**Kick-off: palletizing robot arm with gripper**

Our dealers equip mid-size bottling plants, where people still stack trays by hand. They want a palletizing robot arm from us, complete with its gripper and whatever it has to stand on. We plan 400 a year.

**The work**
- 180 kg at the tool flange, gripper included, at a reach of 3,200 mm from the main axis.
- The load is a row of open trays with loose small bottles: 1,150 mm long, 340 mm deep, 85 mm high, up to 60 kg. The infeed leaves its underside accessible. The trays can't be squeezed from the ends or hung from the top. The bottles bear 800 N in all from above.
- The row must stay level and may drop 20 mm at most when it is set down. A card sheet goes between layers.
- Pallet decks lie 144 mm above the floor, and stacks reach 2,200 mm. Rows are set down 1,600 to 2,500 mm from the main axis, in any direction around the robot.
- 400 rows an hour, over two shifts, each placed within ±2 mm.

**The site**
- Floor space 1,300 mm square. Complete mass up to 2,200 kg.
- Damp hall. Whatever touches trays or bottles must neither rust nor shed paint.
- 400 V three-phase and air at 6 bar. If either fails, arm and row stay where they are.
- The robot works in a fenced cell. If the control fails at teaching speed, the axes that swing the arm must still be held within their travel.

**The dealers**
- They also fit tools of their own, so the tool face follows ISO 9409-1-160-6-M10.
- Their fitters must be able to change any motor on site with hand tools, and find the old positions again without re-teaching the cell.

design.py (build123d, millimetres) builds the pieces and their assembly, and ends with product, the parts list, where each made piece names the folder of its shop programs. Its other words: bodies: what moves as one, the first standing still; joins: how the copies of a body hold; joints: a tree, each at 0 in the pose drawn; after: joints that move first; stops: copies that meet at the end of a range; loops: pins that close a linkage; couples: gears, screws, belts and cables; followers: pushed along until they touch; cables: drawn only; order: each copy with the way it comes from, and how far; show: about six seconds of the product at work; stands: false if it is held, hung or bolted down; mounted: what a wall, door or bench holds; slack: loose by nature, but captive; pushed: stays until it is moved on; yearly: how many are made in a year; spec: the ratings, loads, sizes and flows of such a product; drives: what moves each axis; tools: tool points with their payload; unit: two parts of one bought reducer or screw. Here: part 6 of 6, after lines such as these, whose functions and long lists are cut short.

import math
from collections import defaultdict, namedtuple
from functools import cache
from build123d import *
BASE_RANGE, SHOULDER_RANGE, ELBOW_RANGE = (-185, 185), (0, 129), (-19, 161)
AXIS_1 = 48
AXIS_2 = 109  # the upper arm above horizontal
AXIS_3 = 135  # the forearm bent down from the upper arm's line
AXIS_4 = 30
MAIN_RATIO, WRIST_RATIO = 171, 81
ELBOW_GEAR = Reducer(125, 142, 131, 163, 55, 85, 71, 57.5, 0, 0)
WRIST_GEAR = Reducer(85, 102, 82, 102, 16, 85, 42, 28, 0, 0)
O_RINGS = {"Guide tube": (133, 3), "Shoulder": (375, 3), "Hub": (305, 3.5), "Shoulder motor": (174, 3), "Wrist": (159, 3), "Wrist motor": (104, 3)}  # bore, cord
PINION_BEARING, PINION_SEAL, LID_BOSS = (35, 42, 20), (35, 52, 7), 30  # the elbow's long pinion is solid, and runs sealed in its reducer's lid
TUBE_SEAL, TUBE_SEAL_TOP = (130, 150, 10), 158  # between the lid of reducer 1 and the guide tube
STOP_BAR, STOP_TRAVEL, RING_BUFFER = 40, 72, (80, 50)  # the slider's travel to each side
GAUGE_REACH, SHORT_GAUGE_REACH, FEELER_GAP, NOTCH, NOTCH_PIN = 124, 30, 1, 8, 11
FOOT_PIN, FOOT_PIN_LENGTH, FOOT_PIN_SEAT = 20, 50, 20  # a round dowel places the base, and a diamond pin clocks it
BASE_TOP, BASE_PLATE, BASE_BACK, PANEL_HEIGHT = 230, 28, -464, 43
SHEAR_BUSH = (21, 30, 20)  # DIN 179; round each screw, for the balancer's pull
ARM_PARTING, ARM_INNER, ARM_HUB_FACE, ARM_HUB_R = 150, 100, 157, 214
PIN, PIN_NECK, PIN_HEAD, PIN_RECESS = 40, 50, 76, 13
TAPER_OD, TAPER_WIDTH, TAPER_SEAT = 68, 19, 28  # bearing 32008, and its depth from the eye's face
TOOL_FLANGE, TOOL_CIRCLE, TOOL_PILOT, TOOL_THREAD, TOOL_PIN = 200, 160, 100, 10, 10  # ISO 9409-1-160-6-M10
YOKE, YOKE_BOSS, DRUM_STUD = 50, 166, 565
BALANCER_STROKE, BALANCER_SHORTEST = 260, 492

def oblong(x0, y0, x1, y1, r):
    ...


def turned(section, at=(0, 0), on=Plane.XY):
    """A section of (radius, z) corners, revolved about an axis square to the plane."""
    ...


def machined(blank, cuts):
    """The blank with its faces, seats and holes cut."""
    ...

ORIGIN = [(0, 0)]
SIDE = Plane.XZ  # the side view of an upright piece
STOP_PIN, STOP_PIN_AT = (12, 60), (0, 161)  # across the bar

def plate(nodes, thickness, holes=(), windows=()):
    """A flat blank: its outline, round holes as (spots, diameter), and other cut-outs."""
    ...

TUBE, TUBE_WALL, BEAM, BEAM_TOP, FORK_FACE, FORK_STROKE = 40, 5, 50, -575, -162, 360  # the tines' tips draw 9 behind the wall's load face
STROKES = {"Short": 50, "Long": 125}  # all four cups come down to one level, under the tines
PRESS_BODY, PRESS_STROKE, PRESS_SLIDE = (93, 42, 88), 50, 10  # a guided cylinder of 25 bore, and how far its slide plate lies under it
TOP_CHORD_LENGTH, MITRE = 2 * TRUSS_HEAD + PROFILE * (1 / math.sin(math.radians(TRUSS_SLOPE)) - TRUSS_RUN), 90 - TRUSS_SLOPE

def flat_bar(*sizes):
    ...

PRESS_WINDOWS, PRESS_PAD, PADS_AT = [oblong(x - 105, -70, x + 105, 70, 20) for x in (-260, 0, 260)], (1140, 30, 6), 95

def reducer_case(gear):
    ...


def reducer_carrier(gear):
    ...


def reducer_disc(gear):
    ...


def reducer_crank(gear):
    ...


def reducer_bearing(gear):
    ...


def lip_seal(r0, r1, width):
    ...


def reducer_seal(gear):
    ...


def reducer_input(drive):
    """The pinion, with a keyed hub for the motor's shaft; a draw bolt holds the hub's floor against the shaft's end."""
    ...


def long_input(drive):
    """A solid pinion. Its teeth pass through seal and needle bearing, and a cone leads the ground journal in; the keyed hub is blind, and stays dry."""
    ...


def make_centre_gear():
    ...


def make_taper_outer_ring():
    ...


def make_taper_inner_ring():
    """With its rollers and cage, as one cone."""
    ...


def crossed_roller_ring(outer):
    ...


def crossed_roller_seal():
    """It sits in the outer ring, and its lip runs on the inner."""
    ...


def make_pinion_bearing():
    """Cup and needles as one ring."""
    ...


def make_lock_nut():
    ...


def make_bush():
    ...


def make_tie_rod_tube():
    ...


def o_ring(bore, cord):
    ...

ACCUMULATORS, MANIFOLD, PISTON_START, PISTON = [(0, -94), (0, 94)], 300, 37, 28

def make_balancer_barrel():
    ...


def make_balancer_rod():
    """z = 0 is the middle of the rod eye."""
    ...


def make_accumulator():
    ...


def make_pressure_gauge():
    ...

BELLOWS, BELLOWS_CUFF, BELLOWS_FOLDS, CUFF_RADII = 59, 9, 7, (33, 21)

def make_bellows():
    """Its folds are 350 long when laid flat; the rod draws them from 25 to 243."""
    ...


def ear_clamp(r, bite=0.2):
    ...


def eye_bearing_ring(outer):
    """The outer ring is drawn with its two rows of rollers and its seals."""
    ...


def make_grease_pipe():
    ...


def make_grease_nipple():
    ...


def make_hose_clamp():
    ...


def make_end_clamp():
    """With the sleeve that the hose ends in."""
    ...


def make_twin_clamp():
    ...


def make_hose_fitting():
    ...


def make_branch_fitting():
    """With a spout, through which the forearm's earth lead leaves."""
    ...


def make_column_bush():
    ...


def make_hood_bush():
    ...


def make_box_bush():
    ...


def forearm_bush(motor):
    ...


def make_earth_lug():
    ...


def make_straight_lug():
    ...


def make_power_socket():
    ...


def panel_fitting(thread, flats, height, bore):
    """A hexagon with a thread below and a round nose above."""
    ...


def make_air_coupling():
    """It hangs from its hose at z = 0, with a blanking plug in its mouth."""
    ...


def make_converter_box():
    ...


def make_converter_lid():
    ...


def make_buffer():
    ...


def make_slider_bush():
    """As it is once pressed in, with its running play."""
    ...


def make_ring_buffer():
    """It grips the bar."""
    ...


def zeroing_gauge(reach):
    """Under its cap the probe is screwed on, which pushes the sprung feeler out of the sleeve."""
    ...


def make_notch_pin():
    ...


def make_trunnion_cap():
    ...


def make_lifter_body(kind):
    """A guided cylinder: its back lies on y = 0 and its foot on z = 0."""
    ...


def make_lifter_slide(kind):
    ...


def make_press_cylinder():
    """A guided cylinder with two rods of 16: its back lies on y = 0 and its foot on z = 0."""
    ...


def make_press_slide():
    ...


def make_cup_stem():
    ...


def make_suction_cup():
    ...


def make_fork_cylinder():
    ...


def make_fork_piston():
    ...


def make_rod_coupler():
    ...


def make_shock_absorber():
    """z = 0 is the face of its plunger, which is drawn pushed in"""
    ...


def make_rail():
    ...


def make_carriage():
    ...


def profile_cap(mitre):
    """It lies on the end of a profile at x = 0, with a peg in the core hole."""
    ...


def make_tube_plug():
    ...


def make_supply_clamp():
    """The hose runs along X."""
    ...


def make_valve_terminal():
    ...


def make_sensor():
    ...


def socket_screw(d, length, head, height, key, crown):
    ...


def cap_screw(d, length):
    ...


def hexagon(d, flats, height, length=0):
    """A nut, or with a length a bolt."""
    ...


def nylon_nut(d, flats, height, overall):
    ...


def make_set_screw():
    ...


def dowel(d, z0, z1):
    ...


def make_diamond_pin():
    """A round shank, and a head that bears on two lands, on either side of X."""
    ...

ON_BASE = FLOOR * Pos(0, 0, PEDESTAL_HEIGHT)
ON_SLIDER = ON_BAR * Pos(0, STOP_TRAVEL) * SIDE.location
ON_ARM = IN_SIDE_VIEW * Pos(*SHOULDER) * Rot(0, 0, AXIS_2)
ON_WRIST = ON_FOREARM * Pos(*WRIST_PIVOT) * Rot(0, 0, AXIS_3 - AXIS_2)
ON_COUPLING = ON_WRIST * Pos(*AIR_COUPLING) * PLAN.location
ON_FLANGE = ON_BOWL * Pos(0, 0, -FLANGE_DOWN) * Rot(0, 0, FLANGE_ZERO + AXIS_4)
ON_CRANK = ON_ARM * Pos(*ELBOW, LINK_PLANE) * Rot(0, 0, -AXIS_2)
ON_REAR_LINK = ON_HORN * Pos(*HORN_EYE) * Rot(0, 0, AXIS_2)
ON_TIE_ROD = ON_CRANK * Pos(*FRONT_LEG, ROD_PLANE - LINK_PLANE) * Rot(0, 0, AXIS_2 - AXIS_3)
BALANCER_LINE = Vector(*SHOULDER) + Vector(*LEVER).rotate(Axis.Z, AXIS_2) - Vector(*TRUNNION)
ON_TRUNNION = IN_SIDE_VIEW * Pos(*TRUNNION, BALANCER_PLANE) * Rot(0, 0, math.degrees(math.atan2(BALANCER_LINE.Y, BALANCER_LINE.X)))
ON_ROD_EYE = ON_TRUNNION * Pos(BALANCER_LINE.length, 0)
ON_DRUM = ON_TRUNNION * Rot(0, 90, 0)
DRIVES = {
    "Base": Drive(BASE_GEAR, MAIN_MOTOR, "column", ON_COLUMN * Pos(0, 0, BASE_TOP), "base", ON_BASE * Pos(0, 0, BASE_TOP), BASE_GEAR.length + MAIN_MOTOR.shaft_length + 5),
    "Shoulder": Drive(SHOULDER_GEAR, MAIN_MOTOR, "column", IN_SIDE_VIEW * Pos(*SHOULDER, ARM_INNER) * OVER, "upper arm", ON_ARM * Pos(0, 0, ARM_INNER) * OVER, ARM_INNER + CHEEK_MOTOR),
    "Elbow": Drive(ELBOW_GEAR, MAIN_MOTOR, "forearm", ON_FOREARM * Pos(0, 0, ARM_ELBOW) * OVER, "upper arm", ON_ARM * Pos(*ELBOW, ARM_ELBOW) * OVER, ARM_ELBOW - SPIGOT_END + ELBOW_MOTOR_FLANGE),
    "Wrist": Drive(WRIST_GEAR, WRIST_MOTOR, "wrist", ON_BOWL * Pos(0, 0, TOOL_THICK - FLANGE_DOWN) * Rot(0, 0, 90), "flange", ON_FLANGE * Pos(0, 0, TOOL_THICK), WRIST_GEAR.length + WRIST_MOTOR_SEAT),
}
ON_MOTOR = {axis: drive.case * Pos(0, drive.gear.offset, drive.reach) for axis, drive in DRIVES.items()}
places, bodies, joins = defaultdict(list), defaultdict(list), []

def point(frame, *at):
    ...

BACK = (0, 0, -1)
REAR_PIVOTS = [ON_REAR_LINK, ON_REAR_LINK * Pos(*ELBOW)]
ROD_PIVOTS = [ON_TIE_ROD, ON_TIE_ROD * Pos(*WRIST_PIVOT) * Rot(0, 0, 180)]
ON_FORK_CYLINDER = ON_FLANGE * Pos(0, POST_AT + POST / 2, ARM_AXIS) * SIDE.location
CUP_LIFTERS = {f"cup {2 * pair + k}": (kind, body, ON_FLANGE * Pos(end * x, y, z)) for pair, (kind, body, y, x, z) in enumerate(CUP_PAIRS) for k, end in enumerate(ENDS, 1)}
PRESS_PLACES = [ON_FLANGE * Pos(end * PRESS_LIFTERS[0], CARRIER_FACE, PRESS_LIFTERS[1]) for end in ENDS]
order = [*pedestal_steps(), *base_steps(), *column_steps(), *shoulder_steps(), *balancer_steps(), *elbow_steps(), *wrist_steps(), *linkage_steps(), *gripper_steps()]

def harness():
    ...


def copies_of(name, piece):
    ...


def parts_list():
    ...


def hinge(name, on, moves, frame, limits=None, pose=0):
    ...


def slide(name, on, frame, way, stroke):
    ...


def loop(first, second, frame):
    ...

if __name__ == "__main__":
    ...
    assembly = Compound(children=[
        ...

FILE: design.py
        *[at * piece for at, piece in copies_of("Shoulder pinion", reducer_input(DRIVES["Shoulder"]))],  # Shoulder pinion
        *[at * piece for at, piece in copies_of("Elbow reducer case", reducer_case(ELBOW_GEAR))],  # Elbow reducer case
        *[at * piece for at, piece in copies_of("Elbow reducer carrier", reducer_carrier(ELBOW_GEAR))],  # Elbow reducer carrier
        *[at * piece for at, piece in copies_of("Elbow cycloid disc", reducer_disc(ELBOW_GEAR))],  # Elbow cycloid disc
        *[at * piece for at, piece in copies_of("Elbow crankshaft", reducer_crank(ELBOW_GEAR))],  # Elbow crankshaft
        *[at * piece for at, piece in copies_of("Elbow main bearing", reducer_bearing(ELBOW_GEAR))],  # Elbow main bearing
        *[at * piece for at, piece in copies_of("Elbow oil seal", reducer_seal(ELBOW_GEAR))],  # Elbow oil seal
        *[at * piece for at, piece in copies_of("Elbow pinion", long_input(DRIVES["Elbow"]))],  # Elbow pinion
        *[at * piece for at, piece in copies_of("Pinion bearing", make_pinion_bearing())],  # Pinion bearing
        *[at * piece for at, piece in copies_of("Pinion seal", lip_seal(PINION_SEAL[0] / 2 - 0.2, PINION_SEAL[1] / 2, PINION_SEAL[2]))],  # Pinion seal
        *[at * piece for at, piece in copies_of("Wrist reducer case", reducer_case(WRIST_GEAR))],  # Wrist reducer case
        *[at * piece for at, piece in copies_of("Wrist reducer carrier", reducer_carrier(WRIST_GEAR))],  # Wrist reducer carrier
        *[at * piece for at, piece in copies_of("Wrist cycloid disc", reducer_disc(WRIST_GEAR))],  # Wrist cycloid disc
        *[at * piece for at, piece in copies_of("Wrist crankshaft", reducer_crank(WRIST_GEAR))],  # Wrist crankshaft
        *[at * piece for at, piece in copies_of("Wrist main bearing", reducer_bearing(WRIST_GEAR))],  # Wrist main bearing
        *[at * piece for at, piece in copies_of("Wrist oil seal", reducer_seal(WRIST_GEAR))],  # Wrist oil seal
        *[at * piece for at, piece in copies_of("Wrist pinion", reducer_input(DRIVES["Wrist"]))],  # Wrist pinion
        *[at * piece for at, piece in copies_of("Centre gear", make_centre_gear())],  # Centre gear
        *[at * piece for at, piece in copies_of("Guide tube O-ring", o_ring(*O_RINGS["Guide tube"]))],  # Guide tube O-ring
        *[at * piece for at, piece in copies_of("Shoulder O-ring", o_ring(*O_RINGS["Shoulder"]))],  # Shoulder O-ring
        *[at * piece for at, piece in copies_of("Hub O-ring", o_ring(*O_RINGS["Hub"]))],  # Hub O-ring
        *[at * piece for at, piece in copies_of("Shoulder motor O-ring", o_ring(*O_RINGS["Shoulder motor"]))],  # Shoulder motor O-ring
        *[at * piece for at, piece in copies_of("Wrist O-ring", o_ring(*O_RINGS["Wrist"]))],  # Wrist O-ring
        *[at * piece for at, piece in copies_of("Wrist motor O-ring", o_ring(*O_RINGS["Wrist motor"]))],  # Wrist motor O-ring
        *[at * piece for at, piece in copies_of("Long lifter body", make_lifter_body("Long"))],  # Long lifter body
        *[at * piece for at, piece in copies_of("Long lifter slide", make_lifter_slide("Long"))],  # Long lifter slide
        *[at * piece for at, piece in copies_of("Short lifter body", make_lifter_body("Short"))],  # Short lifter body
        *[at * piece for at, piece in copies_of("Short lifter slide", make_lifter_slide("Short"))],  # Short lifter slide
        *[at * piece for at, piece in copies_of("Press cylinder", make_press_cylinder())],  # Press cylinder
        *[at * piece for at, piece in copies_of("Press slide", make_press_slide())],  # Press slide
        *[at * piece for at, piece in copies_of("Press pad", flat_bar(*PRESS_PAD))],  # Press pad
        *[at * piece for at, piece in copies_of("Elbow lead bush", forearm_bush("motor 3"))],  # Elbow lead bush
        *[at * piece for at, piece in copies_of("Wrist lead bush", forearm_bush("motor 4"))],  # Wrist lead bush
        *[at * piece for at, piece in copies_of("Shear bush", machined(turned(oblong(SHEAR_BUSH[0] / 2, 0, SHEAR_BUSH[1] / 2, SHEAR_BUSH[2], 1)), []))],  # Shear bush
        *[at * piece for at, piece in copies_of("Nose nut", hexagon(30, 41, 9))],  # Nose nut
        *[at * piece for at, piece in copies_of("Rod nut", hexagon(10, 16, 5))],  # Rod nut
        *[at * piece for at, piece in copies_of("Gripper bolt", hexagon(10, 16, 6.4, 30))],  # Gripper bolt
        *[at * piece for at, piece in copies_of("Oil plug", socket_screw(10, 8, 14, 3, 5, 0.3))],  # Oil plug
        *[at * piece for at, piece in copies_of("Zeroing gauge", zeroing_gauge(GAUGE_REACH))],  # Zeroing gauge
        *[at * piece for at, piece in copies_of("Short zeroing gauge", zeroing_gauge(SHORT_GAUGE_REACH))],  # Short zeroing gauge
        *[at * piece for at, piece in copies_of("Notch pin", make_notch_pin())],  # Notch pin
        *[at * piece for at, piece in copies_of("Grease nipple", make_grease_nipple())],  # Grease nipple
        *[at * piece for at, piece in copies_of("Grease pipe", make_grease_pipe())],  # Grease pipe
        *[at * piece for at, piece in copies_of("Tube seal", lip_seal(TUBE_SEAL[0] / 2 - 0.2, TUBE_SEAL[1] / 2, TUBE_SEAL[2]))],  # Tube seal
        *[at * piece for at, piece in copies_of("Stop pin", dowel(STOP_PIN[0], 0, STOP_PIN[1]))],  # Stop pin
        *[at * piece for at, piece in copies_of("Buffer", make_buffer())],  # Buffer
        *[at * piece for at, piece in copies_of("Ring buffer", make_ring_buffer())],  # Ring buffer

        *[at * piece for at, piece in copies_of("Slider bush", make_slider_bush())],  # Slider bush
        *[at * piece for at, piece in copies_of("Crank bearing outer ring", crossed_roller_ring(True))],  # Crank bearing outer ring
        *[at * piece for at, piece in copies_of("Crank bearing inner ring", crossed_roller_ring(False))],  # Crank bearing inner ring
        *[at * piece for at, piece in copies_of("Crank bearing seal", crossed_roller_seal())],  # Crank bearing seal
        *[at * piece for at, piece in copies_of("Taper bearing outer ring", make_taper_outer_ring())],  # Taper bearing outer ring
        *[at * piece for at, piece in copies_of("Taper bearing inner ring", make_taper_inner_ring())],  # Taper bearing inner ring
        *[at * piece for at, piece in copies_of("Pivot seal", lip_seal(PIN_NECK / 2 - 0.2, TAPER_OD / 2, 7))],  # Pivot seal
        *[at * piece for at, piece in copies_of("Lock nut", make_lock_nut())],  # Lock nut
        *[at * piece for at, piece in copies_of("Tie rod tube", make_tie_rod_tube())],  # Tie rod tube
        *[at * piece for at, piece in copies_of("Balancer barrel", make_balancer_barrel())],  # Balancer barrel
        *[at * piece for at, piece in copies_of("Balancer rod", make_balancer_rod())],  # Balancer rod
        *[at * piece for at, piece in copies_of("Accumulator", make_accumulator())],  # Accumulator
        *[at * piece for at, piece in copies_of("Bellows", make_bellows())],  # Bellows
        *[at * piece for at, piece in copies_of("Barrel band", ear_clamp(CUFF_RADII[0]))],  # Barrel band
        *[at * piece for at, piece in copies_of("Rod band", ear_clamp(CUFF_RADII[1]))],  # Rod band
        *[at * piece for at, piece in copies_of("Pressure gauge", make_pressure_gauge())],  # Pressure gauge
        *[at * piece for at, piece in copies_of("Filling coupling", panel_fitting(14, 19, 34, 0))],  # Filling coupling
        *[at * piece for at, piece in copies_of("Eye bearing outer ring", eye_bearing_ring(True))],  # Eye bearing outer ring
        *[at * piece for at, piece in copies_of("Eye bearing inner ring", eye_bearing_ring(False))],  # Eye bearing inner ring
        *[at * piece for at, piece in copies_of("Bush", make_bush())],  # Bush
        *[at * piece for at, piece in copies_of("Trunnion cap", make_trunnion_cap())],  # Trunnion cap
        *[at * piece for at, piece in copies_of("Hose clamp", make_hose_clamp())],  # Hose clamp
        *[at * piece for at, piece in copies_of("End clamp", make_end_clamp())],  # End clamp
        *[at * piece for at, piece in copies_of("Hose band", ear_clamp(33, bite=0))],  # Hose band
        *[at * piece for at, piece in copies_of("Twin clamp", make_twin_clamp())],  # Twin clamp
        *[at * piece for at, piece in copies_of("Hose fitting", make_hose_fitting())],  # Hose fitting
        *[at * piece for at, piece in copies_of("Branch fitting", make_branch_fitting())],  # Branch fitting
        *[at * piece for at, piece in copies_of("Power socket", make_power_socket())],  # Power socket
        *[at * piece for at, piece in copies_of("Signal socket", panel_fitting(16, 22, 20, 0))],  # Signal socket
        *[at * piece for at, piece in copies_of("Air inlet", panel_fitting(16, 22, 24, 9))],  # Air inlet
        *[at * piece for at, piece in copies_of("Air coupling", make_air_coupling())],  # Air coupling
        *[at * piece for at, piece in copies_of("Converter box", make_converter_box())],  # Converter box
        *[at * piece for at, piece in copies_of("Converter lid", make_converter_lid())],  # Converter lid
        *[at * piece for at, piece in copies_of("Fork cylinder", make_fork_cylinder())],  # Fork cylinder
        *[at * piece for at, piece in copies_of("Fork piston", make_fork_piston())],  # Fork piston
        *[at * piece for at, piece in copies_of("Rod coupler", make_rod_coupler())],  # Rod coupler
        *[at * piece for at, piece in copies_of("Shock absorber", make_shock_absorber())],  # Shock absorber
        *[at * piece for at, piece in copies_of("Damper nut", hexagon(14, 17, 5))],  # Damper nut
        *[at * piece for at, piece in copies_of("Rail", make_rail())],  # Rail
        *[at * piece for at, piece in copies_of("Carriage", make_carriage())],  # Carriage
        *[at * piece for at, piece in copies_of("Column bush", make_column_bush())],  # Column bush
        *[at * piece for at, piece in copies_of("Hood bush", make_hood_bush())],  # Hood bush
        *[at * piece for at, piece in copies_of("Box bush", make_box_bush())],  # Box bush
        *[at * piece for at, piece in copies_of("Earth lug", make_earth_lug())],  # Earth lug
        *[at * piece for at, piece in copies_of("Straight lug", make_straight_lug())],  # Straight lug
        *[at * piece for at, piece in copies_of("Set screw", make_set_screw())],  # Set screw
        *[at * piece for at, piece in copies_of("Cup stem", make_cup_stem())],  # Cup stem
        *[at * piece for at, piece in copies_of("Suction cup", make_suction_cup())],  # Suction cup
        *[at * piece for at, piece in copies_of("Valve terminal", make_valve_terminal())],  # Valve terminal
        *[at * piece for at, piece in copies_of("Supply clamp", make_supply_clamp())],  # Supply clamp
        *[at * piece for at, piece in copies_of("Tube plug", make_tube_plug())],  # Tube plug
        *[at * piece for at, piece in copies_of("Profile cap", profile_cap(0))],  # Profile cap
        *[at * piece for at, piece in copies_of("Mitre cap", profile_cap(MITRE))],  # Mitre cap
        *[at * piece for at, piece in copies_of("Sensor", make_sensor())],  # Sensor
        *[at * piece for at, piece in copies_of("Foot bolt", hexagon(24, 36, 15, 90))],  # Foot bolt
        *[at * piece for at, piece in copies_of("Foot washer", plate(44, 4, [(ORIGIN, 25)]))],  # Foot washer
        *[at * piece for at, piece in copies_of("Foot dowel", dowel(FOOT_PIN, 0, FOOT_PIN_LENGTH))],  # Foot dowel
        *[at * piece for at, piece in copies_of("Diamond pin", make_diamond_pin())],  # Diamond pin
        *[at * piece for at, piece in copies_of("Dowel", dowel(12, 0, 28))],  # Dowel
        *[at * piece for at, piece in copies_of("Holder dowel", dowel(20, 0, 50))],  # Holder dowel
        *[at * piece for at, piece in copies_of("Tool dowel", dowel(TOOL_PIN, 0, 28))],  # Tool dowel
        *[at * piece for at, piece in copies_of("Drum stud", dowel(8, -DRUM_STUD, 0))],  # Drum stud
        *[at * piece for at, piece in copies_of("Nut M8", nylon_nut(8, 13, 6.8, 9.2))],  # Nut M8
        *[at * piece for at, piece in copies_of("Cap screw M5x10", socket_screw(5, 10, 9.5, 2.75, 3, 2))],  # Cap screw M5x10
        *[at * piece for at, piece in copies_of("Cover screw M6x12", socket_screw(6, 12, 10.5, 3.3, 4, 2.3))],  # Cover screw M6x12
        *[at * piece for at, piece in copies_of("Cover screw M5x8", socket_screw(5, 8, 9.5, 2.75, 3, 2))],  # Cover screw M5x8
        *[at * piece for at, piece in copies_of("Cover screw M5x10", socket_screw(5, 10, 9.5, 2.75, 3, 2))],  # Cover screw M5x10
        *[at * piece for at, piece in copies_of("Cover screw M5x12", socket_screw(5, 12, 9.5, 2.75, 3, 2))],  # Cover screw M5x12
        *[at * piece for at, piece in copies_of("Cover screw M8x12", socket_screw(8, 12, 14, 4.4, 5, 3))],  # Cover screw M8x12
        *[at * piece for at, piece in copies_of("Elbow screw M16x55", cap_screw(16, 55))],  # Elbow screw M16x55
        *[at * piece for at, piece in copies_of("Elbow screw M12x50", cap_screw(12, 50))],  # Elbow screw M12x50
        *[at * piece for at, piece in copies_of("Holder screw M20x60", cap_screw(20, 60))],  # Holder screw M20x60
        *[at * piece for at, piece in copies_of("Screw M3x8", cap_screw(3, 8))],  # Screw M3x8
        *[at * piece for at, piece in copies_of("Screw M4x10", cap_screw(4, 10))],  # Screw M4x10
        *[at * piece for at, piece in copies_of("Screw M5x12", cap_screw(5, 12))],  # Screw M5x12
        *[at * piece for at, piece in copies_of("Screw M5x16", cap_screw(5, 16))],  # Screw M5x16
        *[at * piece for at, piece in copies_of("Screw M5x18", cap_screw(5, 18))],  # Screw M5x18
        *[at * piece for at, piece in copies_of("Screw M5x35", cap_screw(5, 35))],  # Screw M5x35
        *[at * piece for at, piece in copies_of("Screw M6x16", cap_screw(6, 16))],  # Screw M6x16
        *[at * piece for at, piece in copies_of("Screw M6x25", cap_screw(6, 25))],  # Screw M6x25
        *[at * piece for at, piece in copies_of("Screw M6x30", cap_screw(6, 30))],  # Screw M6x30
        *[at * piece for at, piece in copies_of("Screw M8x12", cap_screw(8, 12))],  # Screw M8x12
        *[at * piece for at, piece in copies_of("Screw M8x16", cap_screw(8, 16))],  # Screw M8x16
        *[at * piece for at, piece in copies_of("Screw M8x20", cap_screw(8, 20))],  # Screw M8x20
        *[at * piece for at, piece in copies_of("Screw M8x30", cap_screw(8, 30))],  # Screw M8x30
        *[at * piece for at, piece in copies_of("Screw M8x35", cap_screw(8, 35))],  # Screw M8x35
        *[at * piece for at, piece in copies_of("Screw M8x45", cap_screw(8, 45))],  # Screw M8x45
        *[at * piece for at, piece in copies_of("Screw M8x50", cap_screw(8, 50))],  # Screw M8x50
        *[at * piece for at, piece in copies_of("Screw M8x60", cap_screw(8, 60))],  # Screw M8x60
        *[at * piece for at, piece in copies_of("Screw M8x70", cap_screw(8, 70))],  # Screw M8x70
        *[at * piece for at, piece in copies_of("Screw M8x80", cap_screw(8, 80))],  # Screw M8x80
        *[at * piece for at, piece in copies_of("Screw M8x100", cap_screw(8, 100))],  # Screw M8x100
        *[at * piece for at, piece in copies_of("Screw M10x25", cap_screw(10, 25))],  # Screw M10x25
        *[at * piece for at, piece in copies_of("Screw M10x30", cap_screw(10, 30))],  # Screw M10x30
        *[at * piece for at, piece in copies_of("Screw M10x40", cap_screw(10, 40))],  # Screw M10x40
        *[at * piece for at, piece in copies_of("Screw M10x150", cap_screw(10, 150))],  # Screw M10x150
        *[at * piece for at, piece in copies_of("Screw M12x35", cap_screw(12, 35))],  # Screw M12x35
        *[at * piece for at, piece in copies_of("Screw M12x50", cap_screw(12, 50))],  # Screw M12x50
        *[at * piece for at, piece in copies_of("Screw M12x55", cap_screw(12, 55))],  # Screw M12x55
        *[at * piece for at, piece in copies_of("Screw M12x65", cap_screw(12, 65))],  # Screw M12x65
        *[at * piece for at, piece in copies_of("Screw M12x90", cap_screw(12, 90))],  # Screw M12x90
        *[at * piece for at, piece in copies_of("Screw M16x55", cap_screw(16, 55))],  # Screw M16x55
        *[at * piece for at, piece in copies_of("Screw M16x120", cap_screw(16, 120))],  # Screw M16x120
        *[at * piece for at, piece in copies_of("Screw M20x60", cap_screw(20, 60))],  # Screw M20x60
    ])

product = {
    "name": "Four-axis palletizing robot, 180 kg, 3,200 mm",
    "yearly": 400,
    "pieces": parts_list(),
    "bodies": dict(bodies),
    "joins": joins,
    "joints": [
        hinge("axis 1", "base", "column", ON_BASE * Pos(0, 0, BASE_TOP), BASE_RANGE, AXIS_1),
        hinge("axis 2", "column", "upper arm", ON_ARM * Pos(0, 0, ARM_INNER), SHOULDER_RANGE, AXIS_2),
        hinge("axis 3", "upper arm", "forearm", DRIVES["Elbow"].case, ELBOW_RANGE, AXIS_3),  # the controller narrows it with axis 2, so that the forearm points from 19 up to 110 down
        hinge("wrist pivot", "forearm", "wrist", ON_WRIST),
        hinge("axis 4", "wrist", "flange", ON_FLANGE, (-350, 350), AXIS_4),
        hinge("crank pivot", "forearm", "crank", ON_CRANK),
        hinge("link pivot", "column", "rear link", ON_REAR_LINK),
        hinge("rod pivot", "crank", "tie rod", ON_TIE_ROD),
        hinge("trunnion", "column", "drum", ON_TRUNNION),
        slide("trailing stop", "base", ON_SLIDER, (0, 0, 1), 2 * STOP_TRAVEL),
        hinge("coupling swing", "wrist", "air coupling", ON_COUPLING * SIDE.location) | {"slack": True},  # it dangles on its hose
        slide("piston rod", "drum", ON_DRUM, (0, 0, 1), BALANCER_STROKE) | {"range": [BALANCER_SHORTEST + out - BALANCER_LINE.length for out in (0, BALANCER_STROKE)]},
        *[hinge(f"{axis.lower()} rotor", drive.fixed, f"{axis.lower()} rotor", ON_MOTOR[axis]) for axis, drive in DRIVES.items()],
        slide("fork", "flange", ON_FORK_CYLINDER, (0, 0, 1), FORK_STROKE),
        slide("press plate", "flange", PRESS_PLACES[0], BACK, PRESS_STROKE),
        # The cups on the wall pass the fork's beam only when the fork is drawn back: the controller waits for the end switches, and the check valves keep the cups up without air
        *[slide(cup, body, at, BACK, STROKES[kind]) | ({} if body == "fork" else {"after": {"fork": FORK_STROKE}}) for cup, (kind, body, at) in CUP_LIFTERS.items()],
    ],
    "stops": [
        *[{"joint": "trailing stop", "at": at, "between": ["Trailing stop-1", f"Ring buffer-{k}"]} for k, at in enumerate((0, 2 * STOP_TRAVEL), 1)],
        *[{"joint": "fork", "at": at, "between": [f"Stop tab-{k}", f"Shock absorber-{k}"]} for k, at in enumerate((0, FORK_STROKE), 1)],
    ],
    "followers": [{"joint": "trailing stop", "between": ["Trailing stop-1", "Column-1"], "pushed": True}],
    "loops": [loop("rear link", "crank", REAR_PIVOTS[1]), loop("tie rod", "wrist", ROD_PIVOTS[1]), loop("piston rod", "upper arm", ON_ROD_EYE)],
    "couples": [
        {"follows": "base rotor", "drive": "axis 1", "ratio": MAIN_RATIO, "between": ["Base pinion-1", "Centre gear-1"], "unit": True},
        {"follows": "shoulder rotor", "drive": "axis 2", "ratio": -MAIN_RATIO, "between": ["Shoulder pinion-1", "Shoulder reducer carrier-1"], "unit": True},
        {"follows": "elbow rotor", "drive": "axis 3", "ratio": -MAIN_RATIO, "between": ["Elbow pinion-1", "Elbow reducer carrier-1"], "unit": True},
        {"follows": "wrist rotor", "drive": "axis 4", "ratio": WRIST_RATIO, "between": ["Wrist pinion-1", "Wrist reducer carrier-1"], "unit": True},
    ],
    # Motor torque times ratio, at 80% efficiency. Rated is the lasting torque at a third of top speed, more than the mean of a palletizing cycle: 30 N m of a main motor (23 on axis 1), 9.8 of the wrist's.
    # At top speed itself they give 2,480 and 360 N m for good, and more only for the second that a move takes.
    "drives": [
        {"joint": "axis 1", "by": ["Main motor stator-1", "Main motor rotor-1"], "rated": 3100, "peak": 7800, "speed": 105, "brake": True},
        # Of 8,900 N m at full reach the counterbalance (110 to 180 bar, 23 to 38 kN) takes 7,000; nowhere are more than 3,700 left to the drive. It is listed as a free slide
        {"joint": "axis 2", "by": ["Main motor stator-2", "Main motor rotor-2"], "rated": 4100, "peak": 12000, "speed": 105, "brake": True},
        {"joint": "axis 3", "by": ["Main motor stator-3", "Main motor rotor-3"], "rated": 4100, "peak": 12000, "speed": 105, "brake": True},
        {"joint": "axis 4", "by": ["Wrist motor stator-1", "Wrist motor rotor-1"], "rated": 630, "peak": 1900, "speed": 300, "brake": True},
        {"joint": "fork", "by": ["Fork cylinder-1", "Fork piston-1"], "rated": 370, "peak": 480, "speed": 600},
        {"joint": "press plate", "by": ["Press cylinder-1", "Press slide-1"], "rated": 490, "peak": 590, "speed": 300},  # with its twin at the other end
        *[{"joint": cup, "by": [f"{kind} lifter {part}-{k % 2 + 1}" for part in ("body", "slide")], "rated": 100, "peak": 120, "speed": 300} for k, (cup, (kind, *_)) in enumerate(CUP_LIFTERS.items())],
    ],
    "tools": [{"on": "Tool flange-1", "at": point(ON_FLANGE), "payload_kg": 180}],  # the gripper counts toward it
    # Supply, all from the cabinet (400 V three-phase, amplifiers, two-channel stop circuit that cuts the drives and drops the brakes), which is left out:
    #   motor rails 1 to 3, 400 V, 15 A, 38 A peak, and rail 4, 6 A, 15 A peak: power socket, then one lead to each motor (4 x 4 mm2; motor 4, 4 x 1.5 mm2)
    #   brake rail, 24 V, 4 A: a pair of 1 mm2 in each motor lead
    #   converter rail, 24 V, 0.3 A, with the serial line: first signal socket to the converter board, then one lead to each resolver and winding sensor
    #   gripper rail, 24 V, 1 A, with the field bus: second signal socket through the outer hose to the valve terminal, which feeds and reads the sensor and the cylinders' fourteen end switches
    #   air, 6 bar: air inlet through the outer hose to the valve terminal, then one tube to each cylinder port and ejector
    #   earth, 10 mm2: from the stud on the connector plate to a screw on the column, and on to the forearm; each motor lead carries its own earth core
    # The cabinet fuses each rail, and the gate of the fenced cell that the robot works in is part of its stop circuit.
    "cables": harness(),
    "order": order,
    "show": [  # the press plate's pads hold the row up to 1 g, and its lip takes the 1.7 g of an emergency stop; check valves keep it down without air
        {"move": {"press plate": 40, "axis 2": -8, "axis 3": -22}, "seconds": 0.8},
        {"move": {"axis 1": -75, "axis 2": -35, "axis 3": -40, "axis 4": 129}, "seconds": 2.2},
        {"move": {"axis 2": -68, "axis 3": -32}, "seconds": 1.5},
        {"move": {"fork": FORK_STROKE, "press plate": 0}, "seconds": 0.7},
        {"move": {"axis 2": -30, "axis 3": -35}, "seconds": 0.9},
        {"move": {"axis 1": 0, "axis 2": 0, "axis 3": 0, "axis 4": 0, "fork": 0}, "seconds": 1.4},
    ],
    "stands": False,
    "mounted": ["Pedestal foot-1"],
    "spec": {
        "grams": 1200000 + 550000 + 85000,
        "volts": 400,
        "mates": [["Tool flange-1", f"PCD {TOOL_CIRCLE}"]],
        "flows": [{"of": "oil", "bar": 180, "in": point(ON_DRUM, 0, 25, MANIFOLD), "out": point(ON_DRUM, *ACCUMULATORS[1], MANIFOLD - 40), "bore": 6}],
    },
}
